We hire out aircraft to crews that inspect power lines, pipelines and embankments. We need a fixed-wing inspection UAV with a downward camera that one person can carry, set up and launch by hand.

1. Volume: 1,000 a year.
2. Flight: 90 minutes at a cruise of 60 km/h, in winds up to force 5.
3. Take-off mass: 3 kg with the camera.
4. Camera: our 24 megapixel mirrorless with a 20 mm lens. The body is 110 x 63 x 36 mm, with a 1/4-20 tripod thread. Allow 0.35 kg.
5. Size: span no more than 1.8 m. Taken apart for a car, no piece may be longer than 1.25 m.
6. Set-up in the field without tools.
7. Pool use: any wing, tail or battery must fit any body, because parts come back mixed.
8. Strength: 4 g in gusts and pull-outs.
9. Landing: on grass or soil, with no strip and with trees around the plot. It must also come down safely if the main supply fails. It must touch down at less than 5 m/s, with the lens unharmed.
10. Telemetry range: 10 km.
11. Handling: neither the motor nor any other device that could hurt the handler may start until it is armed by hand.
12. Heat: work in sun at 40 °C.
13. Cost: works cost of 1,800 euros without the camera.

The maker moulds foam and plastic parts for light aircraft. It has nobody for hand lay-up of composites, and the budget covers at most 25 injection moulds.

The designer's answer:

## What ninety minutes and a hand launch ask

Cruise is budgeted at 105 W, so 90 minutes take 105 x 1.5 = 158 Wh. The pieces add up to an estimated 3.45 kg, over the 3 kg asked, so I work every load at 3.45 kg. Dropping four cells saves 0.19 kg but leaves 151 Wh, too little; can you accept 3.45 kg, plus the deeper skids and floor ribs named below? At 4 g the lift is 3.45 x 9.81 x 4 = 135 N.

The wing has 0.36 m². At 60 km/h (170 Pa) it needs a lift coefficient of 33.8 / (170 x 0.36) = 0.55. If it stalls at 1.2, the slowest flight is about 11 m/s, so the throw must be into wind with the motor pulling.

## Choices that shape the aircraft

| Question | Taken | Weighed | Why it loses |
|---|---|---|---|
| Landing | parachute | glide onto the belly | it needs a clear approach, which the trees deny; in still air it also brings 290 J, at 13 m/s, against 25 J |
| Propeller | in front, folding | behind | it would turn where the parachute's lines pay out |
| Tail | two panels in a V | fin and tailplane | three panels to plug in, and the level ones lie nearer the grass |
| Body | foam shells on a plate frame | laid-up shells | no lay-up labour |
| Frame plates | phenolic laminate, 1.5 mm; glass-epoxy in the nose | carbon plate | stiffer, but much dearer; the cost aim decides |
| Battery | 16 cylindrical cells, 0.77 kg | pouch cells | at about 170 Wh/kg, 202 Wh weigh 1.19 kg |

## Wings that fit any body

Each wing slides onto two carbon tubes. The main joiner, 14 x 12 mm, carries the bending in a 14.1 mm bore. The rear one, 7.8 mm in 8.1 mm, only sets the incidence. Its 0.3 mm of play, and sleeves bonded on a jig, let any wing fit any body. The root connectors float 0.4 mm, so they carry no wing load.

- **Main joiner:** if a wing's 67 N acts 329 mm outboard of the joint, the moment is 22 N m. On 124 mm³ that is 180 MPa.
- **Outer spar, 8 x 6 mm:** where it leaves the splice it takes 42 N at 243 mm, or 10 N m. On 34 mm³ that is 295 MPa, about half of what such a tube bears.

A splice ties the spar to the main sleeve, so no bending crosses foam there. Its tube is closed all round, because a landing bends the wing downward.

## Coming down among trees

The canopy is 1.5 m across with a drag coefficient of 2.2. The sink rate is √(2 x 33.8 / (1.225 x 2.2 x 1.77)) = 3.8 m/s, which brings 25 J. Force 5 adds a drift of up to 10.7 m/s, so it touches down at √(3.8² + 10.7²) = 11.4 m/s. No parachute cures that; may the 5 m/s count the sink alone? It also drifts 10.7 / 3.8 = 2.8 m for each metre it sinks, so the opening height that keeps it clear of the trees must be worked out. Four bridle legs pull on eyes of the two side plates, clear of the foam.

Two foam skids continue through the belly as celled blocks that bear on frame floors. They can crush 9 mm before the lens surround touches. About 80 cm³ at an estimated 0.3 MPa takes 24 J at best, just short of the 25 J, and the thin webs between the cells may fold sooner, so there is no reserve and the lens surround may touch. The skids must stand 3 mm deeper, on solid blocks: 12 mm of crush then takes 24 x 12 / 9 = 32 J, for an estimated 35 g and a little more drag. That alone doesn't save the lens, because the frame floors give way first. Stopping 25 J in 12 mm takes 2.1 kN on average, and over half of it, 1.1 kN, bears on the battery floor. Across its 88 mm span that is 1.1 x 88 / 8 = 12 N m; on 43 mm³ it makes 280 MPa, twice what phenolic laminate bears, and beside the windows only about 14 mm³ are left, so the stress is higher still. The floors need ribs, and the blocks need room for them, so both have still to be worked out together. Stopping in 9 mm averages about 80 g; on ground that does not give, the peak is an estimated 130 g.

A servo arm holds the parachute hatch shut. The 8 N pilot chute and the 55 N mm hatch spring press about 4.5 N on the arm. With friction of 0.3 at 20 mm, the servo needs 27 N mm; it is rated at 60. A 1 F capacitor keeps autopilot and release alive for about a second if the 5 V supply fails, which is enough to open the hatch: the arm's 80° take 0.13 s.

## A propeller longer than its ground clearance

The blades reach 152 mm from an axis only 90 mm above the skids. The controller therefore parks them level, and they fold back 47° onto the cowl. Without the main supply it can't park them, and a blade left pointing down reaches at least 110 mm even when folded: the drop tests must include that.

Static thrust of 20 N takes 212 W ideally, or about 350 W at 60% efficiency. At 8,500 rpm that is 0.40 N m. The motor gives 0.4 N m rated and 0.6 N m peak, on its own two ball bearings and without a reducer.

The motor sits on an aluminium cross that unscrews from the front. It is 4 mm thick: in a landing at 130 g, motor and propeller bend it with about 8 N m, or 1.4 N m on each arm. On 12.8 mm³ that is 110 MPa; at 2 mm it would be 440 MPa, and the cross would bend. Two cheeks splay 16° from the firewall to the side plates, with a shelf as the web between them. The same landing puts up to an estimated 130 MPa into these plates. That is about all phenolic laminate bears, and a cracked nose could throw the propeller at the next launch. Firewall, cheeks, shelf and bulkhead are therefore glass-epoxy, which bears at least twice as much, for 16 g more.

## Four surfaces, one servo

An aileron is about 290 x 54 mm. With a hinge-moment coefficient of 0.3 it needs 170 x 0.0157 x 0.054 x 0.3 = 0.04 N m at cruise. The ruddervators need less. One flat servo, rated at 0.12 N m and 0.35 N m at its peak, drives each through a linkage of nearly 1:1. Horns and rods lie on top, away from the grass.

## Power, leads and the arming switch

Sixteen cells of 3.6 V and 3.5 Ah hold 202 Wh. At 45 A each cell gives 11 A, within its 15 A peak but over its steady 10 A; how long full power may last at 40 °C must be worked out. The pack slides forward onto a plug that floats 0.6 mm.

Wing leads run beside the spars, and tail leads beside the boom. Camera and aerial leads have loops, so that module and hatch come clear before they are unplugged. Air enters at the cowl's chin and leaves through a belly slot.

A two-pole switch on the back arms the aircraft. At "safe", motor and parachute release have no supply, while the control surfaces still work.

Cells, motor, controller, servos, radio, satellite receiver, connectors, carbon tubes and parachute are bought.

## Twenty-one moulds

| Pieces | Material | Process | What it asks of the shape |
|---|---|---|---|
| Shells, wings, tails, surfaces, hatches, skids | foam | steam moulding | walls of 3.5 to 4.2 mm, trailing edges 3.2 mm |
| Frame plates | phenolic laminate; nose glass-epoxy | routing | tabs, slots, cutter reliefs |
| Cowl and lugs, camera shell and surround, belly plate and grille | PC-ABS | injection moulding | draft; small holes drilled afterwards |
| Battery case, lid, holder | PC-ABS V0 | injection moulding | 0.6° draft |
| Ribs, tail sockets, blades, spinner | PA6-GF30 | injection moulding | flat ribs |
| Latches, horns | PA6 | injection moulding | one profile, drafted both ways |
| Servo trays, parachute tray; its hatch | ABS; ASA | injection moulding | one servo tray for all four bays |
| Servo covers; camera pad; cell dividers | ABS; foam; PET | die cutting | flat |
| Splices, boom plug, plug mount, pitot holder, cradle | PA12 | powder printing | no draft |
| Motor cross, yoke, adapter, back plate | aluminium | laser cutting, milling, turning | simple set-ups |
| Cell strips; bus bars | steel DC01; copper | laser cutting; sawing | flat |
| Pitot tip and tube; liner and nipple | aluminium; brass | turning, sawing | round stock |
| Pushrods; hatch spring | stainless steel | threading; winding | plain wire |
| Power board, autopilot | FR4 | etching, soldering | keyed sockets |

Moulding the six printed pieces too would need 27 moulds, over the limit. One latch serves wings, tails and battery, and one root rib serves all four wing-joint faces.

## Assembly and service

1. Bond plates, sleeves, boom and tail sockets in a jig, with boards and motor controller on their plates.
2. Lay the harness and close the shells round the frame.
3. Push in the skids from below; fit motor, cowl and propeller.
4. Build wings and tails aside.
5. Fit camera, avionics hatch, parachute and battery; then slide in the joiners and push on wings and tails.

In the field, wings, tails, battery and camera come off by hand. Crushed skids are cut out and renewed.

## Check against the brief

| Need | Verdict |
|---|---|
| 1,000 a year | tooling chosen for it; output to be tested |
| 90 min at 60 km/h | to be tested; 202 Wh against 158 Wh |
| Wind force 5 | to be tested; 60 km/h leaves about 21 km/h upwind |
| 3 kg | missed; estimated 3.45 kg |
| Camera | met; its 110 x 63 mm body fits a bay of about 130 x 79 mm, its thread fits, 0.35 kg allowed |
| Span; longest piece | met; 1,600 of 1,800 mm; 1,092 of 1,250 mm |
| Set-up without tools | met; latches and magnets |
| Mixed parts | to be tested; play and floating connectors provide for it |
| 4 g | to be tested; wing tubes at 180 and 295 MPa |
| Landing below 5 m/s | sink met by calculation, 3.8 m/s, but wind adds its drift: missed in force 5, at about 11 m/s; lens protection missed by at least 1 J; opening (also with the main supply cut) and lens protection to be drop-tested, the lens with that drift too |
| 10 km link | to be tested; the radio is rated for it |
| Arming by hand | met; "safe" cuts motor and release, and a live control surface's trailing edge presses with only about 0.35 / 0.052 = 7 N |
| 40 °C | to be tested |
| 1,800 euros | not costed; laminate plates, shared moulds and flat covers serve it |
| 25 moulds | met; 21 |

Weak spots of the model as drawn:

- The skids have no energy to spare, and a hard landing may break the floors that they bear on, so until both are changed the aircraft is for soft ground only, which is less than the brief asks.
- A hard landing may load the wing splices up to 1.7 times as much as 4 g does: they must be tested at that load.
- The balance point is estimated at 372 mm from the spinner's tip, close to the rear limit of 375 mm: the first aircraft must be weighed, and ballasted in the nose if the point lies further aft.
- The propeller turns 142 times a second. The laminate nose needs a shake test for resonance.

The model that follows doesn't yet have the deeper, solid skids or the ribbed floors. I hold its release until both are in and the aircraft and its splices have passed the tests named above. It also waits for a costing, and for your answers on weight and drift.

design.py (build123d, millimetres) builds the pieces and their assembly, and ends with product, the parts list, where each made piece names the folder of its shop programs. Its other words: bodies: what moves as one, the first standing still; joins: how the copies of a body hold; joints: a tree, each at 0 in the pose drawn; stops: copies that meet at the end of a range; loops: pins that close a linkage; springs: their two ends; cables: drawn only; order: each copy with the way it comes from, and how far; show: about six seconds of the product at work; yearly: how many are made in a year; spec: the ratings, loads, sizes and flows of such a product; drives: what moves each axis; tools: tool points with their payload; balances: it walks, flies, swims or balances. Part 1 of 5:

FILE: design.py
"""X runs aft from the spinner's tip, y to the right wing, z up from the skids."""

import functools
import math
from types import SimpleNamespace

from build123d import *


GLUE = 0.1  # bond line
SEAM = 0.4  # gap round hatches and modules
DRAFT, CORNER = 1, 0.5  # of mouldings: degrees, and the radius of inside corners
SHUT_OFF = 5  # degrees: the lean of a window's edge, where one half of a mould slides onto the other
GATE_SINK, SPRUE_WELL = 0.7, 5  # depth and diameter of the room for a gate's vestige on a face that slides or seats
SUBTRACT, INTERSECT = Mode.SUBTRACT, Mode.INTERSECT
ON_BASE = (Align.CENTER, Align.CENTER, Align.MIN)

# ---- Body
THRUST_Z = 90  # the propeller's axis, and the body's widest line
BODY = [  # x, half width, bottom, top, fullness above, fullness below
    (36, 23, 67, 113, 2.0, 2.0), (55, 35, 50, 126, 2.1, 2.1), (90, 50, 34, 138, 2.3, 2.3), (140, 64, 22, 148, 2.5, 2.5),
    (200, 74, 12, 158, 2.6, 2.7), (280, 76, 10, 166, 2.6, 3.1), (390, 75, 10, 168, 2.6, 3.4), (520, 67, 10, 160, 2.6, 3.3),
    (650, 55, 14, 146, 2.5, 2.9), (800, 43, 30, 132, 2.5, 2.7), (950, 32, 50, 121, 2.5, 2.5), (1060, 23, 66, 113, 2.4, 2.4),
    (1078, 19, 71, 110, 2.3, 2.3), (1088, 13, 77, 104, 2.2, 2.2), (1092, 6, 84, 96, 2.0, 2.0)]
NOSE_STATIONS = (36, 44, 55, 70, 90, 114, 140, 160, 180, 200, 220)
BODY_STATIONS = (170, 200, 240, 280, 335, 390, 455, 520, 585, 650, 725, 800, 875, 950, 1000, 1035, 1060, 1071, 1078, 1084, 1088, 1091, 1092)
COWL_FRONT, COWL_END, COWL_WALL, COWL_MOUTH = 36, 200, 1, 36
INLET_W, INLET_H, INLET_Z = 26, 9, 59  # cooling inlet in the cowl's chin
LUG_X, LUG_SLOPE, LUG_W, LUG_H, LUG_LEG, LUG_PEG, LUG_PEG_DROP = 160, 10, 9, 13, 4.5, 3, 8  # the cowl's screw lugs
COWL_SCREW_HEAD = 4  # countersunk, flush with the cowl
BAY_HALF = 45.5  # flat inner walls, to which the frame is bonded
BAY = [(160, 34.5), (200, 34.5), (230, 28), (300, 22), (520, 22), (581, 32), (581, 131), (464, 141), (450, 151.5), (320, 151.5),
       (304, 139.5), (200, 139.5), (196, 132.5), (160, 132.5)]  # x, z
TROUGH = (160, 180, 20, 27)  # x from, x to, half width, floor: the harness's way to the belly
BODY_WALL, CONE_WALL, WING_WALL, PANEL_WALL, LEDGE, WEB = 4.2, 3.8, 3.8, 3.5, 3.5, 3.5
SPIGOT_WALL, SPIGOT_CELLS = 5, [(172, 195, 0, 200), (172, 210, 0, 135)]  # under the cowl, from the cowl's outside
BODY_CELLS = [(204, 263, 0, 146), (267, 341, 0, 146), (346, 428, 82, 124), (364, 443, 88, 145),
              (432, 505, 0, 121), (461, 505, 0, 146)]  # x from, to, z from, to, between ribs
STUB_CELLS, STUB_CELL_END, FILLET_CELL = [(296, 340), (364, 443), (461, 490)], 104, (86, 135)  # x; y; y, z
SHELL_PEGS, PEG_D, PEG_L = [(323.5, 159), (1072, 91)], 6, 5  # x, z: they bring the two shells into line
CONE_FROM, CONE_TO = 510, 1058  # a light tail keeps the centre of gravity at a third of the chord
OPENING_HALF = 44  # all three top openings
HATCH_FROM, HATCH_TO, HATCH_Z, HATCH_GRIP = 200, 304, 135.5, 277  # battery hatch
FINGER_HOLD, FINGER_Y, FINGER_Z = (30, 16), 14, 150.5  # one each side of its grip
HATCH_KEY = (4, 20, 3)  # it enters the front bar's notch, and won't let the hatch seat end for end
MAGNET_D, MAGNET_H, MAGNET_Y = 6, 3, 28  # north up at the front, south up at the rear
AVIONICS_FROM, AVIONICS_Z = 330, 146.5  # the hatch over the autopilot, and the underside of the two plates that it is screwed to
AVIONICS_SCREWS, LID_TAB, SCREW_WELL = (337, 435), (11, 40, 2), 7  # screws, since magnets would turn the compass
AERIAL_X, AERIAL_D, AERIAL_FOOT, AERIAL_TOP = 312, 9, 148, 181
SONAR_X, SONAR_D, SONAR_H = 303, 28, 18  # height sensor
SONAR_Z, HOOD_Z, HOOD_BORE = 11, 2, 22  # it lies above the skids' stroke, at the top of a soft hood
SKID_EDGE = 3.3  # thickness at the rim
SKID_DROP = [(170, 3.3), (240, 5.5), (335, 10), (430, 9.5), (520, 6.5), (650, 3.3)]  # x, thickness on the keel
FRONT_SKID = [(341, 46), (304, 47), (267, 45), (236, 34), (216, 17), (209, 0)]  # x, y
REAR_SKID = [(430, 37), (448, 37), (480, 32), (508, 20), (520, 0)]
# The skids take the landing: each goes on through the belly as a block that bears on a floor of the frame. They give 9 before the lens surround touches.
FRONT_BLOCK = [(337, 0), (334, 42), (267, 40), (240, 30), (222, 12), (221, 0)]  # x, y; its ends lean from the shells' seam
REAR_BLOCK = [(434, 0), (436.5, 33), (456, 33), (480, 27), (502.5, 16), (504, 0)]
BLOCK_R, BLOCK_PITCH, BLOCK_WINDOW = 4, 22, 17
FRONT_CELLS, REAR_CELLS = (233, 255, 277, 299, 321), (445, 467, 489)  # x
GROOVE_Y, GROOVE_W, GROOVE_Z = 30, 7, 28  # in the front block, for the harness and the sensor's lead
VENT_PLATE, VENT_WALL = [(604, 42), (748, 36)], 1.1  # x, half width
OUTLET_X, OUTLET_L, OUTLET_W, OUTLET_RIM = 663, 15, 58, 3  # cooling air's outlet
LIP_T, LIP_Z = 1.4, 12  # the straight lip ahead of it, which draws the air out
GRILLE_SLOTS, GRILLE_PITCH, GRILLE_SLOT = 9, 6, 3

# ---- Wing
EDGE = 3.2  # thickness of the foam's trailing edges
WING = [  # y, x of the leading and the trailing edge, z of the leading and the trailing edge, thickness, camber
    (100, 286, 527, 138, 121, 30, 5), (310, 286, 527, 138, 121, 30, 5), (725, 323, 529, 180, 172, 22, 4)]
WING_TIP = [WING[-1], (748, 332, 529, 184, 175, 21, 4), (770, 349, 529, 186, 178, 18, 3), (786, 371, 529, 187, 180, 14, 2),
            (796, 397, 529, 186, 181, 9, 1), (800, 425, 527, 185, 181, 6, 0)]
ROOT_Y, RIB_T = 110, 2
STUB = [(30, 250, 590, 132, 117, 70, -11), (48, 251, 584, 132, 117, 69, -11), (60, 256, 570, 133, 118, 65, -10),
        (70, 266, 550, 135, 119, 54, -5), (78, 275, 539, 137, 120, 42, 0), (86, 281, 532, 138, 121, 35, 3),
        (96, 285, 528, 138, 121, 31, 4.5), (ROOT_Y - RIB_T, 286, 527, 138, 121, 30, 5)]  # the fillet on the body
RIB_WINDOWS = [(319, 138, 42, 17), (418, 130, 46, 10), (478, 126, 32, 7)]  # x, z, length, height
WING_LID = [(296, 112), (393, 112), (393, 142), (431, 142), (431, 112), (498, 112), (498, 408), (455, 408), (455, 712), (494, 712),
            (494, 781), (384, 781), (333, 725), (296, 314), (316, 314), (316, 272), (296, 272)]  # the upper skin over the cells
WING_RIBS, WING_WEB = (410, 635), 4
MAIN = SimpleNamespace(x=352, z=138.5, sleeve=15, seat=14.1, joiner=14, bore=12, end=300, slot=0)  # carbon tubes
# The rear joiner only sets the incidence. It has more play, and its sleeves lie in slots and are bonded on the jig's joiners, so that any wing fits any body.
REAR = SimpleNamespace(x=452, z=130.5, sleeve=9, seat=8.1, joiner=7.8, bore=6.5, end=225, slot=0.6)
JOINER_FLOAT = 0.8  # at each end of a joiner
WING_PLUG_X, WING_PLUG_Z, WING_PLUG_SIZE, LEAD_HOLE = 379, 134.5, (14, 8), 12
# Root connectors: the ribs' holes have their keyed outline. The plug is bonded; the socket snaps in and floats, so that it carries none of the panel's load.
PLUG_L, PLUG_NOSE, PLUG_SHROUD, PLUG_LEAD_IN, ROOT_FLOAT = 10, 4, (5, 2.6), 0.5, 0.4
FLANGE_W, FLANGE_T, FLANGE_SEAT = 2, 0.8, 0.5  # on each side of a connector; its seat in both faces of a rib
SNAP_L, SNAP_T, SNAP_W, SNAP_BARB = 7, 0.6, 2, 0.8  # the socket's two ears
PLUG_SLIDE = PLUG_NOSE + RIB_T + GLUE  # the plug is laid in behind its rib, and pushed through it
SPAR_FROM, SPAR_TO, SPAR_D, SPAR_BORE = (369, 220, 131), (363, 735, 181), 8, 6  # outer spar's channel, under its strip
SPLICE_L, SPLICE_COLLAR, SPLICE_WALL = 68, 13, 1.5  # it ties the outer spar to the main sleeve
SPAR_SLIDE = SPLICE_L + 1  # the spar is laid in its channel, and pushed inward into the splice's tube
LEAD_WAY = 3.5  # the servo lead's room behind the spar
WING_LATCH_X = 412  # on top
AILERON_FROM, AILERON_TO, AILERON_THROW = (473, 417), (473, 706), (-22, 28)  # hinge line x, y; up, down
AILERON_SERVO, AILERON_ROD = (402, 516), 65
PITOT_Y, PITOT_Z, PITOT_TIP, PITOT_D, PITOT_WALL = -293, 138, 217, 4, 0.5
PITOT_SEAT, TIP_D, TIP_L, TIP_SPIGOT, TIP_NOSE, TIP_SEAT = 293, 5, 7, 3, 1.5, 2
LINER_D, LINER_WALL, LINER_END, NIPPLE_L, STATIC_AT, STATIC_D = 2, 0.4, 306, 10, 22, 0.8  # total and static pressure
HOLDER_W, HOLDER_NOSE, HOLDER_END, HOLDER_WALL = 28, 297, 360, 1.5
HOLDER_SCREW_X, HOLDER_SCREW_Y, HOLDER_SEAT_Z = 303, 9.5, 129.5
CRADLE_END, CRADLE_FOOT, CRADLE_TOP, CRADLE_WALL = 338, 131.5, 142.5, 1.2  # it roofs the sensor's pocket, and takes the holder's screws
AIRSPEED, AIRSPEED_X, AIRSPEED_Z, STATIC_Y = (20, 18, 7), 326, 133.8, 4  # it rides on two rails of the holder
RAIL_Y, BARB_D, HOSE_GRIP = 7.5, 1.9, 5
PITOT_LEAD_Z, PITOT_LEAD_WAY = 126.3, 2.4  # under the main sleeve

# ---- Tail, drawn flat: y along the panel from the body's axis, z toward its upper face
TAIL_ANGLE, TAIL_Z = 45, 92
TAIL = [(5, 868, 1085, 0, 0, 23, 0), (280, 934, 1098, 0, 0, 15, 0)]
TAIL_TIP = [TAIL[-1], (297, 941, 1099, 0, 0, 14, 0), (310, 954, 1100, 0, 0, 12, 0), (318, 978, 1100, 0, 0, 9, 0), (323, 1020, 1100, 0, 0, 6, 0)]
TAIL_ROOT_AT, TAIL_ROOT_SLANT, FACET_RAMP = (874, 36.5), 5, 24  # the root follows the tail cone
TAIL_SPAR = SimpleNamespace(at=66, d=6, seat=6.05, bore=5, inside=24, outside=220)  # along the root from its nose
TAIL_PIN = SimpleNamespace(at=132, d=4, seat=4.2, bore=2.5, inside=14, outside=38)
TAIL_LID = [(885, 37), (1017, 25.5), (1029, 303), (964, 303), (945, 280)]
TAIL_RIB_WINDOWS = [(36, 0, 42, 12), (79, 2.5, 12, 6), (161, 0, 44, 6)]  # the second one clears the socket's gate
TAIL_LATCH_AT = 97
TAIL_PLUG_SIZE, TAIL_PLUG_Z, TAIL_LEAD_WAY, TAIL_BORE_END = (12, 5), 2.8, 7, 46
RUDDER_FROM, RUDDER_TO, RUDDER_THROW = (1035, 38), (1046, 273), (-28, 20)
RUDDER_SERVO, RUDDER_ROD = (983, 92), 50  # on the upper face
SOCKET_FROM, SOCKET_TO, SOCKET_Z, SOCKET_WALL, SOCKET_RIB, SOCKET_ROOT = 925, 1030, 98, 1.4, 150, 0.4  # saddle between the tails
SPAR_RIB_X, SPAR_RIB_Z, SPAR_RIB_T, SPAR_RIB_H = 932, 90, 1.1, 35  # its foot, and its thickness there; in both halves its front face lies in one plane
SPAR_RIB_DRAFT, SPAR_RIB_RISE = 0.8, 18  # degrees: of its faces, and of its lower edge
TAIL_FORMER = [(4, 0), (27, 8), (27, 15), (14, 28)]  # its right half: y, and height above the rib's foot
KEEL, KEEL_WINDOWS = [(932, 60), (1026, 96), (1026, 112)], [(974, 102, 40, 14)]
KEEL_FRONT, KEEL_TAB_AT, KEEL_TAB = (28, -2), 19, 6  # its edge behind the tail former and the tab on it, above the rib's foot
BOOM_D, BOOM_BORE, BOOM_Z, BOOM_FROM, BOOM_TO, BOOM_GRIP = 10, 9, 66, 464, 915, 35
BOOM_PLUG_NOSE, BOOM_PLUG_COLLAR, STRUT_D, STRUT_L, STRUT_SLOPE = 3, 6, 9, 44, 30  # the plug's strut runs up both sides of the keel

# ---- Control surfaces: hinges, horns and rods lie on the upper faces
HINGE_GAP, HINGE_LAND, HINGE_SINK, END_GAP = 0.6, 1.5, 0.3, 1
LEAF_L, LEAF_W, LEAF_T, KNUCKLE_D, HINGE_PIN = 14, 16, 0.8, 2.4, 1
HINGE_PLACES = (0.1, 0.55, 0.9)  # along the surface
HORN_HOLE, HORN_T, HORN_BASE, HORN_BASE_T = (2, 18), 1.6, (2, 28, 20), 1.3  # hole x, z; base from, to, width
HORN_KEEL = [(6.5, 0), (7.5, -4.5), (22, -3), (23, 0)]  # x, z: the blade goes on under the base, into a slot in the foam
LINK_PIN, ARM_R, ARM_T, ROD_D, ROD_THREAD = 1.5, 18, 1.6, 2, 9
CLEVIS_L, CLEVIS_W, CLEVIS_H, CLEVIS_FORK, CLEVIS_SEAT = 16, 5, 4.5, 7, 9
SERVO = SimpleNamespace(length=27, thick=10, height=24, axis=8, lugs=34, lug_t=1.6, arm=15.5, depth=6.5, lead=-8)  # about the middle of its case
COVER_L, COVER_W, COVER_T, COVER_SCREWS = 54, 44, 1, (39, 29)
TRAY_L, TRAY_W, TRAY_DEEP, TRAY_WALL, BOSS_D = 50, 41, 12.7, 1.2, 4.6
ARM_SLOT, ARM_WAY = (17, 3.6), (44, 7, 6)  # in tray and cover; in the foam: length, width, offset aft
LEAD_NOTCH, LEAD_NOTCH_L, TAIL_LEAD_X = 5, 12, -9
SERVO_PLUG, SERVO_PLUG_AT = (12, 3.7, 6.5), (2, 16)  # beside the servo, so that it can be changed
TAPPING_D, TAPPING_L, TAPPING_PILOT, TAPPING_CLEAR = 2.2, 6.5, 1.7, 2.4

# ---- Push latches of wings, tails and battery
LATCH_W, LATCH_L, LATCH_DEEP, LATCH_T = 30, 25, 7.2, 2
LATCH_STEP, LATCH_BARB, LATCH_NOSE, LATCH_PLAY = 3, 1.5, 4.5, 0.2  # tongue
LATCH_CATCH, LATCH_MARGIN = 2 * RIB_T + LATCH_PLAY, 0.4  # the barb clears its catch by more than two ribs and a latch can be off
LATCH_REACH = LATCH_CATCH + LATCH_MARGIN

# ---- Frame of phenolic laminate, with a nose of glass-epoxy
PLATE_T, SLOT_W, RELIEF_D, WINDOW_R, TAB, TAB_CHAMFER = 1.5, 1.6, 2.2, 4, 12, 0.5
INNER_HALF = BAY_HALF - PLATE_T
FIREWALL_X, FIREWALL_SIZE, FIREWALL_WINDOW, BULKHEAD_X = 87, (54, 48, 8), (25, 37), 166
PRESS_NUT_HOLE = 4.2
BULKHEAD_SIZE, BULKHEAD_Z, BULKHEAD_R = (132, 128), 85, 56
BULKHEAD_WINDOWS = [(0, 96, 32, 14), (31.5, 107, 15, 36), (-31.5, 107, 15, 36), (0, 129, 40, 12), (20, 61, 36, 38), (-20, 61, 36, 38),
                    (55, 72, 10, 20), (-55, 72, 10, 20), (14, 32, 16, 9), (-14, 32, 16, 9)]  # y, z, width, height
BULKHEAD_TABS = (75, 105)
# The cheeks splay from the firewall onto the side plates' front edges, and the shelf is the web between them: the drive bends no plate across its thickness.
CHEEK_SPLAY, CHEEK_FRONT, CHEEK_REAR, CHEEK_SLOT_W = 16, 20, 40, 2.2  # degrees; half heights; the slanted tabs' slots are filled with epoxy
CHEEK_TABS = ((10, 10), (32, 12))  # front and rear: above and below the axis, length
CHEEK_WINDOWS = [(20, 98, 24, 13), (57, 103, 30, 22), (61, 70, 22, 14)]  # along it, z, length, height
SHELF_Z, SHELF_TABS, SHELF_TAB_Y, SHELF_NOTCH = 84, (20, 60), 24, (10, 20)  # tabs along the cheeks and in the bulkhead; notch for the controller's leads
SHELF_WINDOWS = [(121, 0, 28, 16), (151, 27, 18, 12), (151, -27, 18, 12)]  # over the controller; for harness and throttle lead
FLOOR_TO, FLOOR_Z, FLOOR_TABS = 343, 38, (190, 255, 320)
SKID_FLOOR, SKID_FLOOR_TABS = (432, 504), (445, 490)  # x from, x to; it lies under the front former
DECK_FROM, DECK_TO, DECK_Z, DECK_TABS, DECK_HALF = 303, 580, 76, (322, 445, 500, 555), 71
DECK_WINDOWS = [(320, 0, 16, 40), (339.5, 0, 8, 70), (384, 0, 54, 40), (395, 37, 30, 8), (446, 0, 22, 66), (521, 0, 72, 68), (400, 58, 36, 14), (400, -58, 36, 14),
                (471, 21, 18, 24), (471, -21, 18, 24), (568.5, 21, 13, 24), (568.5, -21, 13, 24)]
FORMER_X, FORMER_Z, FORMER_TAB_Z = (466, 574), 55, 65
BAR_X, BAR_W, BAR_TAB = (206.5, 298), 10, 6
STOP_X, STOP_TABS = BAR_X[1] - BAR_W / 2, (58, 116)  # the battery is drawn back against this plate, and then rises along it
STOP_WINDOWS = [(0, 86.5, 52, 82), (35, 87, 8, 40), (-35, 87, 8, 40)]  # y, z, width, height
SIDE_PLATE = [(BULKHEAD_X + PLATE_T, 35), (345.5, 35), (345.5, 77.6), (428.5, 77.6), (428.5, 50), (504, 50), (520, 54), (580, 54), (580, 130),
              (464, 140), (449, 151), (326, 151), (304, 139), (200.5, 139), (196, 132), (BULKHEAD_X + PLATE_T, 132)]
SIDE_WINDOWS = [(205, 80, 58, 68), (263.5, 80, 47, 68), (251, 126.5, 70, 11), (320, 57, 38, 24), (322, 105, 42, 42), (378, 103, 56, 38), (434, 102, 44, 36),
                (493, 106, 60, 44), (552, 103, 46, 38), (414, 133, 44, 12), (447, 65, 24, 11), (520, 65, 94, 11)]  # x, z, length, height
FLOOR_WINDOWS = [(197, 20, 46, 32), (197, -20, 46, 32), (320, 0, 28, 28), (322, 32, 30, 14), (322, -32, 30, 14)]

# ---- Drive
MOTOR = SimpleNamespace(d=42, length=38, base=36, stator=35, stack=15, holes=25, deep=4, seat=26, prop_holes=20, shaft=5, pilot=3)
MOUNT_T, MOUNT_HOLES, MOUNT_ARM, MOUNT_HUB, MOUNT_BORE, MOUNT_SCREW = 4, (35, 35), 8, 18, 10, 3.2
MOTOR_X = FIREWALL_X - MOUNT_T
MOTOR_SEAT_X = MOTOR_X - MOTOR.length
PROP_X, SPINNER_L, SPINNER_WALL = 24, 34, 1.2
SPINNER = [(0, 4.5), (8, 11), (20, 17.5), (34, 22)]  # x, radius
SPINNER_POST, NOTCH_X, NOTCH_W = 8, 17, 20
ADAPTER_FLANGE, ADAPTER_COLUMN, STUD_D, STUD_END, STUD_THREAD, TIP_THREAD = 3.5, 15, 6, 8, 12, 9
BACK_PLATE_T, BACK_PLATE_D, AIR_HOLES, AIR_HOLE, AIR_HOLE_R = 1.5, 40, 6, 6, 14
YOKE_L, YOKE_T, YOKE_W, YOKE_R, PIVOT_Y, FORK_FLOOR = 48, 9, 16, 3, 19, 14.3
DRIVE_PIN_D, DRIVE_PIN_L, DRIVE_PIN_Y, DRIVE_PIN_X, DRIVE_PIN_HOLE, DRIVE_PIN_DEEP = 2, 14, 5.3, 25.5, 2.05, 6  # two, opposed for balance
DRIVE_PINS = (DRIVE_PIN_Y, -DRIVE_PIN_Y)
ROOT_W, ROOT_R, ROOT_HEEL, PIVOT_D = 8, 3.5, 4.5, 3
FORK_GROOVE = 5  # in the fork's floor, for the gate on the blade's heel, which stops on both sides of it
PIVOT_SHANK = 11.5  # the blade turns on the screw's plain shank
FOLD = (-3, 47)  # the controller parks the blades level, by the motor's index sensor, so that they fold beside the nose and clear of the ground
BLADE = [  # from the pivot outward: radius, chord, rise across the chord, thickness (12 x 8 inch)
    (6, 7, 1, 4.4), (11, 11, 7, 4.4), (18, 19, 14, 4.4), (32, 25, 15, 4), (56, 26, 11, 3.2), (86, 22, 7, 2.5), (111, 17, 4, 2), (126, 11, 2.5, 1.6), (133, 4, 1, 1.2)]
BLADE_EDGE = 0.9

# ---- Battery module
CELL_D, CELL_L, CELL_PITCH, STRIP_T = 18.4, 65, 18.9, 0.3  # the pitch takes a divider and the largest 18650 of IEC 60086, 18.6
CAP_D, CAP_H, RING_D, RING_BORE = 8, 0.3, 18, 10  # a cell's flat positive cap, and the insulating ring on the can's shoulder round it
STRIP_EDGE, STRIP_SLIT, BUS_BAR = 4.8, (6, 1), (4, 60, 1)  # a copper bar along each end strip carries the pack's current
CASE_SIZE, CASE_H, CASE_WALL, CASE_R, CASE_DRAFT, CASE_LEAD_IN = 77.8, 78.5, 1, 8, 0.6, 0.4
CELL_POST, CELL_POST_L, SKIRT_T, SKIRT_H = 7.9, 6, 0.9, 4  # posts between the cells, on the case's floor and under the holder
SPRUE_D, SPRUE_BOSS = 3.5, 2.6  # under the case's middle post; a drill's point takes the stub off
PRESS_RIB, PRESS_RIB_AT, SENSE_X, SENSE_HOLE = (24, 1.1), (44, 47), 34, 4  # the lid bears on the holder's ribs; holes for the sense wires
GUIDE_X, GUIDE_T, LID_T, LID_LIP, LID_PAD_Y = 24, 1, 1.2, 2, 22
BATTERY_X, BATTERY_TRAVEL = 207.5, 45.5
XT60, XT60_NOSE, XT60_PIN, XT60_PITCH = (16, 16, 8), 7, 3.5, 7.2  # length, width, height; the battery has the half with the sleeved contacts
XT60_Z, RECESS_HALF = 73, 16.5  # its nose lies in a recess of the battery's front
PLUG_MOUNT, PLUG_SEAT, PLUG_FLOAT, PLUG_SCREW_Y = (35, 13, 5.8), 4.8, 0.6, 12.5  # the aircraft's plug floats, and so carries none of the battery's weight
SHOULDER_D, SHOULDER_L = 4, 6
DIVIDER = (62, 52, 0.2)  # between the rows of cells, whose cans are 3.6 V apart
PULL_Y, PULL_HOLE, PULL_LOOP = 30, 2.5, 34  # the cord that it is drawn out by is knotted either side of its middle
GUARD, GUARD_X = (44, 44, 4), 8  # protection board

# ---- Camera module
CAMERA_FROM, CAMERA_TO, CAMERA_WALL = 346, 428, 1
LENS_X, LENS_Y, LENS_OPENING, LENS_GLASS, LENS_Z = 383, -8, 66, 40, 13
CAMERA, CAMERA_Z, LENS, BAYONET_D = (63, 110, 36), 36, (62.6, 17), 46  # body; lens barrel
TRIPOD_D, TRIPOD_PITCH, TRIPOD_Z, TRIPOD_HEAD, TRIPOD_RIB = 6.35, 1.27, 54, 12, 16  # 1/4-20 UNC
BUTTON_X, BUTTON_W, BUTTON_FROM, BUTTON_TO = 362, 20, 46, 67
BUTTON_FOOT, TONGUE_Y, CAMERA_BARB, BARB_RAMP = 32, 68, 2, 10  # the barb's underside slopes, to draw the shell up against the deck
CAMERA_TAB, CAMERA_TAB_H = TAB + 0.5, 3.5  # on both end walls; they enter the deck
PORT_X, PORT_Z, PORT_D, PORT_L = 403, 58, 12, 9  # USB socket in the right wall
LAMP_AT, LAMP_D = (LENS_X, 33), 9
PAD, PAD_SQUEEZE = (44, 46, 12), 1.4  # behind the camera; the deck squeezes its top, and so keeps the barbs loaded

# ---- Parachute module, on the back
CHUTE_FROM, CHUTE_TO, CHUTE_WALL, CHUTE_R, CHUTE_DRAFT, LID_WALL = 464, 581, 1, 6, 0.8, 1.5
CHUTE_FOOT, CHUTE_SCREWS, CANOPY = (113, 84), (476, 566), (78, 81, 66)
DROGUE_D = 64  # the pilot chute, squeezed on its own spring under the hatch
LID_AXIS_X, LID_AXIS_Z, LID_KNUCKLE_R, LID_PIN, LID_PIN_L, EAR_Y, EAR_T, LID_OPEN = 575, 154, 2.2, 2, 35, 15, 2, 176
KNUCKLE_Y, KNUCKLE_W, KNUCKLE_RIB, SPRING_NOTCH = 10.5, 6, 24, 10
BRIDLE_X, BRIDLE_Z, BRIDLE_EYE, BRIDLE_HOLE, BRIDLE_FILLET = (352, 410), 164.5, 12, 3.5, 3  # each side plate ends in two eyes above the skin
BRIDLE_D, BEND_SAVES = 1.5, 3  # aramid line of 1.5 kN, and the length that a rounded corner saves
RISER = SimpleNamespace(d=2, layers=(476.5, 479, 481.5), half=36, top=146, pitch=14, rows=5)  # 1 m of 3 kN in S-folds: the canopy's lines begin behind the tail
PILOT_LINE = SimpleNamespace(d=1, layers=(568, 565), half=28, top=140, pitch=7.5, rows=7)  # 0.85 m: the pilot chute reaches clean air before it pulls
RING_NOTCH = (18, 6.5)  # length and depth in the avionics hatch's sides, so that it lifts past the rings
BRIDLE_RING, BRIDLE_WIRE, BRIDLE_NOTCH, BRIDLE_NOTCH_X = 12, 1.5, (12, 12), 475  # the legs enter the tray through notches in the hatch's sides
BALANCE, BRIDLE_RISE, HANG_ANGLE = (372, 102), 300, 1  # x, z of the centre of gravity; the legs meet so far above it, and the nose hangs so far up: both skids meet the ground
SPRING = SimpleNamespace(wire=0.8, radius=2.6, turns=14, pitch=0.9, leg=14, tilt=23, slant=4, preload=190)  # 55 N mm; the legs lean by tilt and slant
RELEASE = SimpleNamespace(x=450, z=153, length=22.8, width=12.2, ears=32.3, holes=27.8, up=6.8, down=15.9, axis=6.1, collar=11.6, collar_h=4, spline=4.8, arm=23, turn=80,
                          teeth=21, tooth_h=0.3, spline_l=3, screw=2, thread=4.3, flats=3.5)
TOP_PLATE, TOP_PLATE_TAB = (429, 463), 441  # x from, x to
SWITCH = SimpleNamespace(x=436, y=30, case=(13.2, 12.2, 9.7), lugs=4.2, d=6, pitch=0.75, bush=9, pivot=6.9, lever=11.1, throw=25, well=14)  # safety switch
PATCH, PATCH_X, PATCH_Z = (36, 36, 7), 388, 155  # satellite aerial with compass, under the avionics hatch

# ---- Boards
BOARD_T = 1.6
POWER_BOARD, POWER_X, POWER_HOLES, POWER_HOLES_X = (72, 40), 129, (42, 33), -10
PILOT_BOARD, PILOT_X, PILOT_HOLES = (66, 64), 395, (58, 56)
RECEIVER, RECEIVER_X, RECEIVER_HOLES = (44, 44), 320, (37, 37)
POWER_SOCKETS = {"battery +": (10, 6), "battery -": (10, -6), "controller +": (33, 6), "controller -": (33, -6), "harness": (-31, 0), "throttle": (-17, -16)}
PILOT_SOCKETS = {"harness": (-27.5, -5), "radio": (-28, 14), "right wing": (-17, 27), "camera": (-6, 27), "compass": (5, 27), "safety": (18, 27),
                 "left wing": (-19, -27), "airspeed": (-8.5, -27), "receiver": (3.5, -27), "height": (16, -27),
                 "right tail": (28.5, 14), "release": (28.5, 0), "left tail": (28.5, -14)}
STANDOFF_H, DAMPER_INSERT, BOARD_SCREW, WIRE_HOLE = 8, 3, 2.7, 3
ESC, ESC_X = (44, 27, 11), 119
RADIO, RADIO_X = (28, 52, 10), 320


# ---- Lines and surfaces

def between(rows, x):
    """The row at x, on smooth curves through the given rows that never overshoot them."""
    steps = [b[0] - a[0] for a, b in zip(rows, rows[1:])]
    rates = [[(v - u) / h for u, v in zip(a, b)] for a, b, h in zip(rows, rows[1:], steps)]
    slopes = [rates[0], *([2 * p * q / (p + q) if p * q > 0 else 0 for p, q in zip(a, b)] for a, b in zip(rates, rates[1:])), rates[-1]]
    k = max(0, min(sum(r[0] <= x for r in rows), len(steps)) - 1)
    h, t = steps[k], (x - rows[k][0]) / steps[k]
    return [(1 + 2 * t) * (1 - t) ** 2 * a + t * (1 - t) ** 2 * h * p + t * t * (3 - 2 * t) * b + t * t * (t - 1) * h * q
            for a, b, p, q in zip(rows[k], rows[k + 1], slopes[k], slopes[k + 1])]


def body_row(x, inset=0):
    """The body's section at x, a wall of inset further in."""
    row, ahead = between(BODY, x), between(BODY, x - 0.1)
    for k, way in ((1, -1), (2, 1), (3, -1)):
        row[k] += way * inset * min(math.hypot(1, (row[k] - ahead[k]) / 0.1), 1.4)
    return row


def belly_half_width(x, z, inset=0):
    _, wide, low, _, _, n = body_row(x, inset)
    return wide * (1 - ((THRUST_Z - z) / (THRUST_Z - low)) ** n) ** (1 / n)


def oval(row, half=False):
    x, wide, low, high, n_up, n_down = row
    edges = []
    for side in (1,) if half else (1, -1):
        points = []
        for k in range(17):
            across, up = abs(math.sin(k * math.pi / 16)), math.cos(k * math.pi / 16)
            n, tall = (n_up, high - THRUST_Z) if up > 0 else (n_down, THRUST_Z - low)
            r = (across ** n + abs(up) ** n) ** (-1 / n)
            points.append(Vector(x, side * wide * r * across, THRUST_Z + tall * r * up))
        ways = [Vector(0, way * side * wide * math.pi / 16, 0) for way in (1, -1)]
        edges.append(Edge.make_spline(points, ways, parameters=list(range(17)), scale=False))
    return Wire(edges + [Edge.make_line((x, 0, low), (x, 0, high))] * half)


@functools.cache
def skin(inset=0, half=False, stations=BODY_STATIONS):
    """The body as one solid, or its right half."""
    return Solid.make_loft([oval(body_row(x, inset), half) for x in stations if inset <= 0 or x <= BODY[-4][0]])


def nose(inset=0, half=False):
    return skin(inset, half, NOSE_STATIONS)


@functools.cache
def skid_skin():
    """The skids' outer face: thick on the keel, thin at the rim."""
    rows = []
    for x in BODY_STATIONS[:10]:
        row, more = body_row(x, -SKID_EDGE), between(SKID_DROP, x)[1] - SKID_EDGE
        rows.append((x, row[1], row[2] - more, row[3], row[4], row[5] - 0.09 * more))
    return Solid.make_loft([oval(row) for row in rows])


def foil_z(row, u, side, edge=EDGE):
    """Height of a four-digit aerofoil at the fraction u of its chord: side 1 above, -1 below, 0 on its mean line."""
    _, _, _, z_lead, z_trail, thick, camber = row
    half = 5 * thick * (0.2969 * math.sqrt(u) - 0.126 * u - 0.3516 * u ** 2 + 0.2843 * u ** 3 - 0.1036 * u ** 4) + edge / 2 * u ** 2
    return z_lead + (z_trail - z_lead) * u + camber * 4 * u * (1 - u) + side * half


def foil(row, edge=EDGE):
    y, lead, trail = row[:3]
    places = [(1 - math.cos(k * math.pi / 20), 1 if k > 0 else -1) for k in range(-10, 11)]
    points = [Vector(lead + (trail - lead) * u, y, foil_z(row, min(u, 1), side, edge)) for u, side in places]
    return Wire([Edge.make_spline(points, parameters=list(range(21))), Edge.make_line(points[-1], points[0])])


def panel(rows, tip):
    return Solid.make_loft([foil(r) for r in rows], ruled=True).fuse(Solid.make_loft([foil(r) for r in tip]))


@functools.cache
def stub_skin():
    return Solid.make_loft([foil(row) for row in STUB])


@functools.cache
def wing_skin():
    return panel(WING, WING_TIP)


@functools.cache
def tail_skin():
    return panel(TAIL, TAIL_TIP)


def on_panel(rows, x, y, side):
    """The point of a panel's upper or lower face at x, y, and the way aft along that face."""
    a, b = next((a, b) for a, b in zip(rows, rows[1:]) if y <= b[0])
    row = [p + (q - p) * (y - a[0]) / (b[0] - a[0]) for p, q in zip(a, b)]
    ahead, here, behind = (Vector(v, y, foil_z(row, (v - row[1]) / (row[2] - row[1]), side)) for v in (x - 5, x, x + 5))
    return here, (behind - ahead).normalized()


def frame(origin, y_dir, aft):
    """A plane with its y along y_dir, and its x as near to aft as it can be."""
    z_dir = Vector(aft).cross(Vector(y_dir)).normalized()
    return Plane(origin, Vector(y_dir).cross(z_dir).normalized(), z_dir)


def within(outer, inner):
    return Plane(outer.location * inner.location)


def moved(plane, x=0, y=0, z=0):
    return Plane(plane.from_local_coords((x, y, z)), plane.x_dir, plane.z_dir)


def flipped(v):
    return Vector(v.X, -v.Y, v.Z)


def both(*planes):
    """The places of pieces on the right side, and then on the left."""
    return [p.location for p in planes] + [Plane(flipped(p.origin), flipped(p.x_dir), flipped(p.z_dir)).location for p in planes]


def side_view(y=0):
    """Sketches in x and z; a negative amount extrudes toward the right wing."""
    return Plane.XZ.offset(-y)


def brick(x0, x1, y0, y1, z0, z1, plane=Plane.XY):
    return Solid.make_box(x1 - x0, y1 - y0, z1 - z0, moved(plane, x0, y0, z0))


def rod(d, plane, start, end):
    """A cylinder along the plane's y."""
    return Solid.make_cylinder(d / 2, end - start, Plane(plane.from_local_coords((0, start, 0)), plane.x_dir, plane.y_dir))


def tub(length, width, radius, z0, z1, draft, x=0, foot=0):
    """A rounded block that widens from its foot at z0 toward z1; foot is the radius of the edges there."""
    with BuildPart() as block:
        for z, more in ((z0, 0), (z1, abs(z1 - z0) * math.tan(math.radians(draft)))):
            with BuildSketch(Plane.XY.offset(z)):
                with Locations((x, 0)):
                    RectangleRounded(length + 2 * more, width + 2 * more, radius + more)
        loft(ruled=True)
        if foot:
            fillet(block.faces().sort_by(Axis.Z)[0 if z0 < z1 else -1].edges(), foot)
    return block.part


def leaning_block(length, width, foot, z1):
    """A block with flat sides that lean by the shut-off's angle, from the middle of its foot toward z1."""
    with BuildPart() as block:
        for z in (foot[2], z1):
            more = 2 * abs(z - foot[2]) * math.tan(math.radians(SHUT_OFF))
            with BuildSketch(Plane((foot[0], foot[1], z))):
                Rectangle(length + more, width + more)
        loft(ruled=True)
    return block.part


def post(d, x, y, z0, z1, draft=DRAFT):
    """A boss that narrows from its root at z0 to d at z1."""
    root = d / 2 + abs(z1 - z0) * math.tan(math.radians(draft))
    return Solid.make_cone(root, d / 2, abs(z1 - z0), Plane((x, y, z0), z_dir=(0, 0, z1 - z0)))


def inside_corners(piece, axis, start, end):
    """The edges at which a moulding's walls meet in a sharp inside corner, between two places along an axis."""
    faces = [(face, set(face.edges())) for face in piece.faces()]

    def notched(edge):
        normals = [face.normal_at(edge @ 0.5) for face, edges in faces if edge in edges]
        return len(normals) == 2 and normals[0].get_angle(normals[1]) > 50 and piece.solid().is_inside(edge @ 0.5 + (normals[0] - normals[1]) * 0.02)

    return piece.edges().filter_by_position(axis, start - 0.01, end + 0.01).filter_by(notched)


def other_hand(piece):
    with BuildPart() as left:
        add(mirror(piece, Plane.XZ, mode=Mode.PRIVATE))
    return left.part


# ---- Where the mechanisms lie

def control(rows, hinge_from, hinge_to, throw, bay_at, bay_side, pitch):
    """Hinge, servo bay and four-bar of one control surface, in its panel's coordinates."""
    start, end = (on_panel(rows, *p, 1)[0] - Vector(0, 0, HINGE_SINK) for p in (hinge_from, hinge_to))
    span = (end - start).normalized()
    middle = [(a + b) / 2 for a, b in zip(hinge_from, hinge_to)]
    hinge = frame(start, span, on_panel(rows, *middle, 1)[1])
    at, aft = on_panel(rows, *bay_at, bay_side)
    bay = moved(frame(at, span * -bay_side, aft), z=0.2)
    shaft = bay.from_local_coords((SERVO.axis, 0, SERVO.depth)) + span * SERVO.arm
    sx, along, sz = hinge.to_local_coords(shaft)

    def arm_angle(down):
        horn = Vector(*HORN_HOLE).rotate(Axis.Z, -down)
        reach = horn - Vector(sx, sz)
        return math.degrees(math.atan2(reach.Y, reach.X) + math.acos((ARM_R ** 2 + reach.length ** 2 - pitch ** 2) / (2 * ARM_R * reach.length)))

    arm = hinge.x_dir.rotate(Axis((0, 0, 0), span), -arm_angle(0))
    tip, eye = shaft + arm * ARM_R, hinge.from_local_coords((HORN_HOLE[0], along, HORN_HOLE[1]))
    return SimpleNamespace(
        hinge=hinge, length=(end - start).length, throw=throw, bay=bay, horn=moved(hinge, y=along),
        servo=Plane(bay.from_local_coords((0, 0, SERVO.depth)), bay.x_dir, span), arm=Plane(shaft, arm, span),
        plug=moved(bay, SERVO_PLUG_AT[0], bay_side * SERVO_PLUG_AT[1], TRAY_DEEP - TRAY_WALL - SERVO_PLUG[2]),
        cover=Plane(bay.from_local_coords((0, 0, COVER_T / 2)), bay.x_dir, span),
        rod=Plane(tip, eye - tip, span), eye=Plane(eye, tip - eye, span), swing=[arm_angle(0) - arm_angle(a) for a in throw])


def leaves(surface):
    return [moved(surface.hinge, y=surface.length * part) for part in HINGE_PLACES]


def latch_place(rows, root, along, side):
    """The front edge of a latch's button, behind the root rib: x points into the body, z out of the skin."""
    edge = root.from_local_coords((along, RIB_T + LATCH_PLAY, 0))
    at, aft = on_panel(rows, edge.X, edge.Y, side)
    return Plane(at, -root.y_dir, aft.cross(root.y_dir) * side)


AILERON = control(WING, AILERON_FROM, AILERON_TO, AILERON_THROW, AILERON_SERVO, -1, AILERON_ROD)
RUDDER = control(TAIL, RUDDER_FROM, RUDDER_TO, RUDDER_THROW, RUDDER_SERVO, 1, RUDDER_ROD)
WING_ROOT = Plane.XY.shift_origin((0, ROOT_Y, 0))
WING_LATCH = latch_place(WING, WING_ROOT, WING_LATCH_X, 1)
WING_PLUG = moved(WING_ROOT, WING_PLUG_X, 0, WING_PLUG_Z)
SPAR = frame(SPAR_FROM, (Vector(SPAR_TO) - Vector(SPAR_FROM)).normalized(), (1, 0, 0))
CHANNEL_L = round((Vector(SPAR_TO) - Vector(SPAR_FROM)).length)
SPAR_L = CHANNEL_L - SPAR_SLIDE
SPLICE_FROM, SPLICE_TO = SPAR_FROM[1], SPAR_FROM[1] + SPLICE_L
SADDLE_R, COLLAR_R = (d / 2 + GLUE + SPLICE_WALL for d in (SPAR_D, MAIN.sleeve))
SPLICE_LEAD = SADDLE_R + 1.1  # the leads pass behind the splice
TAIL_FRAME = Plane(Location((0, 0, TAIL_Z), (TAIL_ANGLE, 0, 0)))
TAIL_ROOT = Plane(Location((*TAIL_ROOT_AT, 0), (0, 0, -TAIL_ROOT_SLANT)))
TAIL_LATCH = latch_place(TAIL, TAIL_ROOT, TAIL_LATCH_AT, -1)
TAIL_PLUG = moved(TAIL_ROOT, TAIL_LATCH_AT, 0, TAIL_PLUG_Z)
FACET = within(TAIL_FRAME, TAIL_ROOT)
TAIL_SPAR_LEAN = math.degrees(math.atan2(FACET.y_dir.X, FACET.y_dir.Z))  # aft, seen from the side
SPAR_RIB_FACE = Plane((SPAR_RIB_X, 0, SPAR_RIB_Z), (0, -1, 0), Vector(-1, 0, 0).rotate(Axis.Y, TAIL_SPAR_LEAN - SPAR_RIB_DRAFT))
FLOOR_TOP, DECK_TOP, SKID_FLOOR_Z = FLOOR_Z + PLATE_T, DECK_Z + PLATE_T, FORMER_Z - PLATE_T
NOSE_FROM = FIREWALL_X + PLATE_T
BATTERY = Plane((BATTERY_X, 0, FLOOR_TOP))
BATTERY_LATCH = Plane((BAR_X[0] + BAR_W / 2 + LATCH_PLAY, 0, FLOOR_TOP + CASE_H + LID_T + LATCH_DEEP), (-1, 0, 0), (0, 0, 1))
CATCH_Z = BATTERY_LATCH.origin.Z - LATCH_STEP + 0.1
BARS = [(BAR_X[0], HATCH_Z - PLATE_T), (BAR_X[1], HATCH_Z - PLATE_T), (BAR_X[0], CATCH_Z)]
CHUTE_X = (CHUTE_FROM + CHUTE_TO) / 2
ARM_UNDERSIDE, SPLINE_TOP = RELEASE.z + 13.5, RELEASE.up + RELEASE.collar_h + RELEASE.spline_l
AVIONICS_TOP = AVIONICS_Z + PLATE_T
CAMERA_TOP = DECK_Z
CAMERA_FRONT = LENS_X - CAMERA[0] / 2
POWER_Z = SHELF_Z + PLATE_T + STANDOFF_H
CELL_Z = CASE_WALL + STRIP_T
TOP_STRIP = CELL_Z + CELL_L + STRIP_T
GUARD_Z = TOP_STRIP + CASE_WALL
WINDOW_Z = TOP_STRIP - 1  # the sill of the battery case's front window leaves the holder's gate free
PLUG_X, PLUG_Z = BULKHEAD_X - GLUE - PLUG_SEAT, FLOOR_TOP + XT60_Z
SOCKET_FRONT = PLUG_X + XT60[0] + GLUE - BATTERY_X  # the socket's shoulder, from the battery's middle
SOCKET_BACK = SOCKET_FRONT + XT60[0] / 2
BUS_Y = 1.5 * CELL_PITCH + STRIP_EDGE + BUS_BAR[0] / 2 - 0.4


def corners(size, x=0):
    return [(x + i * size[0] / 2, j * size[1] / 2) for i in (-1, 1) for j in (-1, 1)]


def cross(d, turn=45):
    return [(d / 2 * math.cos(math.radians(turn + a)), d / 2 * math.sin(math.radians(turn + a))) for a in range(0, 360, 90)]


def cheek_y(x):
    """The middle of the right cheek; in the bulkhead it meets that of the side plate."""
    return INNER_HALF + PLATE_T / 2 - (BULKHEAD_X + PLATE_T / 2 - x) * math.tan(math.radians(CHEEK_SPLAY))


def cheek_place(way):
    """The middle of the right or left cheek: x runs along it from the firewall, y up."""
    along = Vector(1, 0, 0).rotate(Axis.Z, way * CHEEK_SPLAY)
    return Plane((NOSE_FROM, way * cheek_y(NOSE_FROM), 0), along, along.cross(Vector(0, 0, 1)))


def plug_face(plane):
    """Where the ribs meet at a root connector: x points up, z toward the panel's tip."""
    return Plane(plane.origin, plane.z_dir, plane.y_dir)


def keyed(width, height, start, end, play=0):
    """A root connector's outline along z; its two upper corners are cut off."""
    x, y, cut = height / 2, width / 2, height / 3
    with BuildPart() as prism:
        with BuildSketch(Plane.XY.offset(start)):
            Polygon((-x, -y), (x - cut, -y), (x, cut - y), (x, y - cut), (x - cut, y), (-x, y), align=None)
            if play:
                offset(amount=play)
        extrude(amount=end - start)
    return prism.part


def plug_hole(size, middle):
    """Through a rib, whose middle lies at that plane: the keyed hole, and the flange's seats in its outer and inner face."""
    web, flange = RIB_T / 2 - FLANGE_SEAT, (size[0] + 2 * FLANGE_W, size[1])
    cuts = [keyed(*size, -web, web, ROOT_FLOAT), keyed(*flange, web, RIB_T, ROOT_FLOAT), keyed(*flange, -RIB_T, -web, ROOT_FLOAT)]
    return [plug_face(middle).from_local_coords(cut) for cut in cuts]


def plug_room(size, plane, start, end, top=None):
    """In the foam, round a root connector and its flange."""
    half, high = size[0] / 2 + FLANGE_W + ROOT_FLOAT + GLUE, size[1] / 2 + ROOT_FLOAT + GLUE
    return brick(-half, half, start, end, -high, top or high, plane)

def lug_places():
    """Top, bottom and both sides: the origin lies on the cowl's outside, x runs aft and z points outward."""
    _, wide, low, high, _, _ = body_row(LUG_X)
    return [Plane((LUG_X, y, z), (1, 0, 0), out) for y, z, out in
            ((0, high, (0, 0, 1)), (0, low, (0, 0, -1)), (wide, THRUST_Z, (0, 1, 0)), (-wide, THRUST_Z, (0, -1, 0)))]


LUG_SCREW = Plane(Location((0, 0, 0), (0, -LUG_SLOPE, 0)))


# ---- Foam body

def tail_facet(inset=0):
    """What is taken off the tail cone to seat the right tail's root."""
    with BuildPart() as cut:
        with BuildSketch(moved(FACET, y=-inset)):
            Polygon((-FACET_RAMP, 3), (-4, 0), (240, 0), (240, 30), (-FACET_RAMP, 30), align=None)
        extrude(amount=30, both=True)
    return cut.part


def block_plan(corners_, more=0):
    with BuildSketch() as plan:
        Polygon(*corners_, *[(x, -y) for x, y in corners_[-2:0:-1]], align=None)
        fillet([corner for corner in vertices() if corner.Y], BLOCK_R)
        if more:
            offset(amount=more)
    return plan.sketch


def skid_block(corners_, top, play=0):
    with BuildPart() as block:
        with BuildSketch(Plane.XY.offset(-5)):
            add(block_plan(corners_, play))
        extrude(amount=top + 5, dir=(0, 0, 1))
    return block.part


def cone_core():
    """The tail cone's sides are thin; its back and belly, where the shells are bonded, have the body's wall. The core runs out in the solid tip."""
    rows, more = [body_row(x, min(CONE_WALL, body_row(x)[1] / 5)) for x in BODY_STATIONS], BODY_WALL - CONE_WALL
    return Solid.make_loft([oval((x, wide, low + more, high - more, *rest)) for x, wide, low, high, *rest in rows])


def shell_rooms():
    """What the core hollows out of the right shell."""
    with BuildPart() as bay:
        with BuildSketch(side_view(-1)):
            Polygon(*BAY, align=None)
        extrude(amount=BAY_HALF + 1, dir=(0, 1, 0))
    eye = BRIDLE_EYE / 2 + BRIDLE_FILLET
    stub = Solid.extrude(Face(foil((0, *WING[0][1:]))), (0, STUB_CELL_END, 0))
    stub_core = stub.moved(Pos(0, 0, BODY_WALL)) & stub.moved(Pos(0, 0, -BODY_WALL - 1.5))
    fillet_core = stub_skin().moved(Pos(0, 0, BODY_WALL + 2))
    return [
        bay.part,
        *(skin(wall) & brick(x0, x1, -1, 100, z0, z1) for wall, rooms in ((SPIGOT_WALL, SPIGOT_CELLS), (BODY_WALL, BODY_CELLS)) for x0, x1, z0, z1 in rooms),
        *(stub_core & brick(x0, x1, -1, 200, 0, 200) for x0, x1 in STUB_CELLS),
        *(fillet_core & brick(x0, x1, -1, FILLET_CELL[0], 0, FILLET_CELL[1]) for x0, x1 in STUB_CELLS[:2]),
        (cone_core() & brick(CONE_FROM, CONE_TO, -1, 100, 0, 200)) - tail_facet(BODY_WALL),
        brick(TROUGH[0], TROUGH[1], -1, TROUGH[2], TROUGH[3], THRUST_Z),
        brick(BUTTON_X - BUTTON_W / 2 - 3, BUTTON_X + BUTTON_W / 2 + 3, 40, TONGUE_Y + CAMERA_BARB + 0.5, DECK_Z - 1, DECK_TOP + 6.5),  # for the camera latch's barb
        brick(CAMERA_FROM + 2, CAMERA_TO - 2, -1, DECK_HALF + GLUE, DECK_Z - 1, DECK_TOP + GLUE),
    ], [
        brick(HATCH_FROM, HATCH_TO, -1, OPENING_HALF, 120, 250),
        brick(AVIONICS_FROM, CHUTE_TO, -1, OPENING_HALF, 120, 250),
        *(brick(x - eye, x + eye, -1, BAY_HALF, AVIONICS_Z, 250) for x in BRIDLE_X),
        brick(OUTLET_X - OUTLET_L / 2 - OUTLET_RIM - GATE_SINK, OUTLET_X + OUTLET_L / 2 + OUTLET_RIM + GLUE, -1, OUTLET_W / 2 + OUTLET_RIM + GLUE, -50, 50),
        *(skid_block(block, FLOOR_Z, GLUE) for block in (FRONT_BLOCK, REAR_BLOCK)),
        Solid.make_cylinder(AERIAL_D / 2 + GLUE / 2, 120, Plane((AERIAL_X, 0, 130), (0, -1, 0))),
    ]


def latch_slot(place, start, end):
    """The way of a latch's tongue, with room to be pressed in."""
    return brick(start, end, -LATCH_W / 2 - 0.3, LATCH_W / 2 + 0.3, -LATCH_STEP - LATCH_T - LATCH_BARB - 0.8, -LATCH_STEP + 0.1, place)


def barb_room(place, top=LATCH_BARB + 0.2 - LATCH_STEP, end=LATCH_REACH + LATCH_NOSE + 2):
    return brick(LATCH_CATCH, end, -LATCH_W / 2 - 1, LATCH_W / 2 + 1, -LATCH_DEEP - 1, top, place)


@functools.cache
def shell_half():
    closed, open_ = shell_rooms()
    with BuildPart() as shell:
        add(skin(half=True))
        split(bisect_by=Plane.YZ.offset(COWL_END))
        add(nose(COWL_WALL + 0.25, half=True) & brick(BULKHEAD_X + PLATE_T, COWL_END + 5, -1, 100, 0, 200))  # spigot inside the cowl
        add(stub_skin())
        for room in closed + open_:
            add(room, mode=SUBTRACT)
        add(brick(CAMERA_FROM, CAMERA_TO, -1, 100, -1, DECK_Z + 0.2), mode=SUBTRACT)
        add(brick(SOCKET_FROM, SOCKET_TO, -1, 100, SOCKET_Z, 200), mode=SUBTRACT)
        add(tail_facet(), mode=SUBTRACT)
        for tube in (MAIN, REAR):
            add(rod(tube.sleeve + GLUE, Plane((tube.x, 0, tube.z)), 20, ROOT_Y), mode=SUBTRACT)
        add(plug_room(WING_PLUG_SIZE, WING_PLUG, -2 * PLUG_L, 0), mode=SUBTRACT)
        add(barb_room(moved(WING_LATCH, x=-0.1), 5), mode=SUBTRACT)
    return shell.part


def shell_pegs(way, play=0):
    return [side_view().from_local_coords(post(PEG_D - 1 + play, x, z, 0, -way * (PEG_L + 5 * play), 5)) for x, z in SHELL_PEGS]


def make_right_shell():
    with BuildPart() as shell:
        add(shell_half())
        add(shell_pegs(-1))
    return shell.part


def make_left_shell():
    with BuildPart() as shell:
        add(other_hand(shell_half()))
        add(shell_pegs(-1, GLUE), mode=SUBTRACT)
    return shell.part


def make_battery_hatch():
    with BuildPart() as hatch:
        add(skin())
        add(brick(HATCH_FROM + SEAM, HATCH_TO - SEAM, SEAM - OPENING_HALF, OPENING_HALF - SEAM, HATCH_Z, 200), mode=INTERSECT)
        with BuildSketch(Plane.XY.offset(HATCH_Z)):
            with Locations(*[(x, y) for x in BAR_X for y in (-MAGNET_Y, MAGNET_Y)]):
                Circle((MAGNET_D + GLUE) / 2)
        extrude(amount=MAGNET_H, mode=SUBTRACT)
        with BuildSketch(Plane.XY.offset(FINGER_Z)):
            with Locations((HATCH_GRIP, FINGER_Y), (HATCH_GRIP, -FINGER_Y)):
                SlotOverall(*FINGER_HOLD)
        extrude(amount=30, mode=SUBTRACT)
        room, grip = OPENING_HALF - BODY_WALL, FINGER_Y + FINGER_HOLD[1] / 2 + BODY_WALL
        hollow = skin(BODY_WALL) & brick(BAR_X[0] + MAGNET_D + 1, BAR_X[1] - MAGNET_D - 1, -room, room, 0, 200)
        add(hollow - brick(HATCH_GRIP - FINGER_HOLD[0] / 2 - BODY_WALL, HATCH_TO, -grip, grip, FINGER_Z - BODY_WALL, 200), mode=SUBTRACT)
        add(tub(*HATCH_KEY[:2], 1, HATCH_Z - HATCH_KEY[2], HATCH_Z, 3, BAR_X[0] - HATCH_KEY[0] / 2))
    return hatch.part


def ring_notches(wall=0):
    """Round the bridle's rings, which lie aft of their eyes."""
    with BuildPart() as notches:
        with BuildSketch(Plane.XY.offset(130)):
            with Locations(*[(x + BRIDLE_RING / 2, way * OPENING_HALF) for x in BRIDLE_X for way in (1, -1)]):
                RectangleRounded(RING_NOTCH[0] + 2 * wall, 2 * (RING_NOTCH[1] + wall), 3 + wall)
        extrude(amount=50)
    return notches.solids()


def avionics_rooms():
    """The hatch is hollow between its two tabs, and over the release servo's lugs."""
    room, rim = OPENING_HALF - SEAM - BODY_WALL, SCREW_WELL / 2 + WEB
    return [(skin(BODY_WALL) & brick(AVIONICS_SCREWS[0] + rim, SWITCH.x - SWITCH.well / 2 - WEB, -room, room, 140, PATCH_Z + PATCH[2])) - ring_notches(BODY_WALL),
            skin(BODY_WALL) & brick(AVIONICS_SCREWS[1] + rim, CHUTE_FROM - SEAM - BODY_WALL, -room, SWITCH.y - SWITCH.well / 2 - WEB, 140, 200)]


def make_avionics_hatch():
    with BuildPart() as hatch:
        with BuildSketch(Plane.XY.offset(AVIONICS_TOP + PLATE_T)):
            with Locations(((AVIONICS_FROM + CHUTE_FROM) / 2, 0)):
                Rectangle(CHUTE_FROM - AVIONICS_FROM - 2 * SEAM, 2 * (OPENING_HALF - SEAM))
            with Locations(*[(x, 0) for x in AVIONICS_SCREWS]):
                Circle(SCREW_WELL / 2, mode=SUBTRACT)
            with Locations((SWITCH.x, SWITCH.y)):
                Circle(SWITCH.well / 2, mode=SUBTRACT)
            with Locations((CHUTE_FROM, RELEASE.axis - RELEASE.length / 2)):  # round the release servo
                Rectangle(2 * (CHUTE_FROM - RELEASE.x) + RELEASE.width + 1, RELEASE.length + 1, mode=SUBTRACT)
        extrude(amount=30)
        add(skin(), mode=INTERSECT)
        add([*avionics_rooms(), *ring_notches()], mode=SUBTRACT)
    return hatch.part


def block_cells(corners_, places, sensor=False):
    """Open upward, over the skid's sole."""
    with BuildPart() as rooms:
        with BuildSketch() as plan:
            with Locations(*[(x, 0) for x in places]):
                with GridLocations(0, BLOCK_PITCH, 1, 4):
                    Rectangle(BLOCK_PITCH - WEB, BLOCK_PITCH - WEB)
            add(block_plan(corners_, -WEB), mode=INTERSECT)
            if sensor:
                with Locations((SONAR_X, 0)):
                    Circle(SONAR_D / 2 + WEB, mode=SUBTRACT)
        extrude([face for face in plan.faces() if face.area > 4 * WEB ** 2], FORMER_Z + 5, dir=(0, 0, 1))
        add(skin(), mode=INTERSECT)
    return rooms.solids()


def skid(outline, block, top):
    """A sole on the belly, and the block that backs it."""
    with BuildPart() as pad:
        with BuildSketch(Plane.XY.offset(-5)):
            with BuildLine():
                Spline(*outline, *[(x, -y) for x, y in outline[-2::-1]])
                Line(outline[0], (outline[0][0], -outline[0][1]))
            make_face()
        extrude(amount=50, dir=(0, 0, 1))
        add(skin(-GLUE), mode=SUBTRACT)
        add(skid_block(block, top))
        add(skid_skin(), mode=INTERSECT)
    return pad.part


def sensor_seat():
    """Its roof is the sensor's shoulder."""
    return Solid.make_cylinder(SONAR_D / 2, SONAR_Z + SONAR_H + 20, Plane((SONAR_X, 0, -20)))


def make_front_skid():
    half = GROOVE_W / 2
    with BuildPart() as pad:
        add(skid(FRONT_SKID, FRONT_BLOCK, FLOOR_Z))
        add(block_cells(FRONT_BLOCK, FRONT_CELLS, sensor=True), mode=SUBTRACT)
        for way in ((COWL_END, FRONT_CELLS[1] + (BLOCK_PITCH - WEB) / 2, GROOVE_Y - half, INNER_HALF), (COWL_END, FRONT_CELLS[-1], GROOVE_Y - half, GROOVE_Y + half),  # the harness's
                    (SONAR_X - half, SONAR_X + half, -GROOVE_Y, half), (SONAR_X, FRONT_CELLS[-1], -GROOVE_Y - half, half - GROOVE_Y)):  # the sensor lead's
            add(brick(*way, GROOVE_Z, FLOOR_TOP), mode=SUBTRACT)
        add(sensor_seat(), mode=SUBTRACT)
    return pad.part
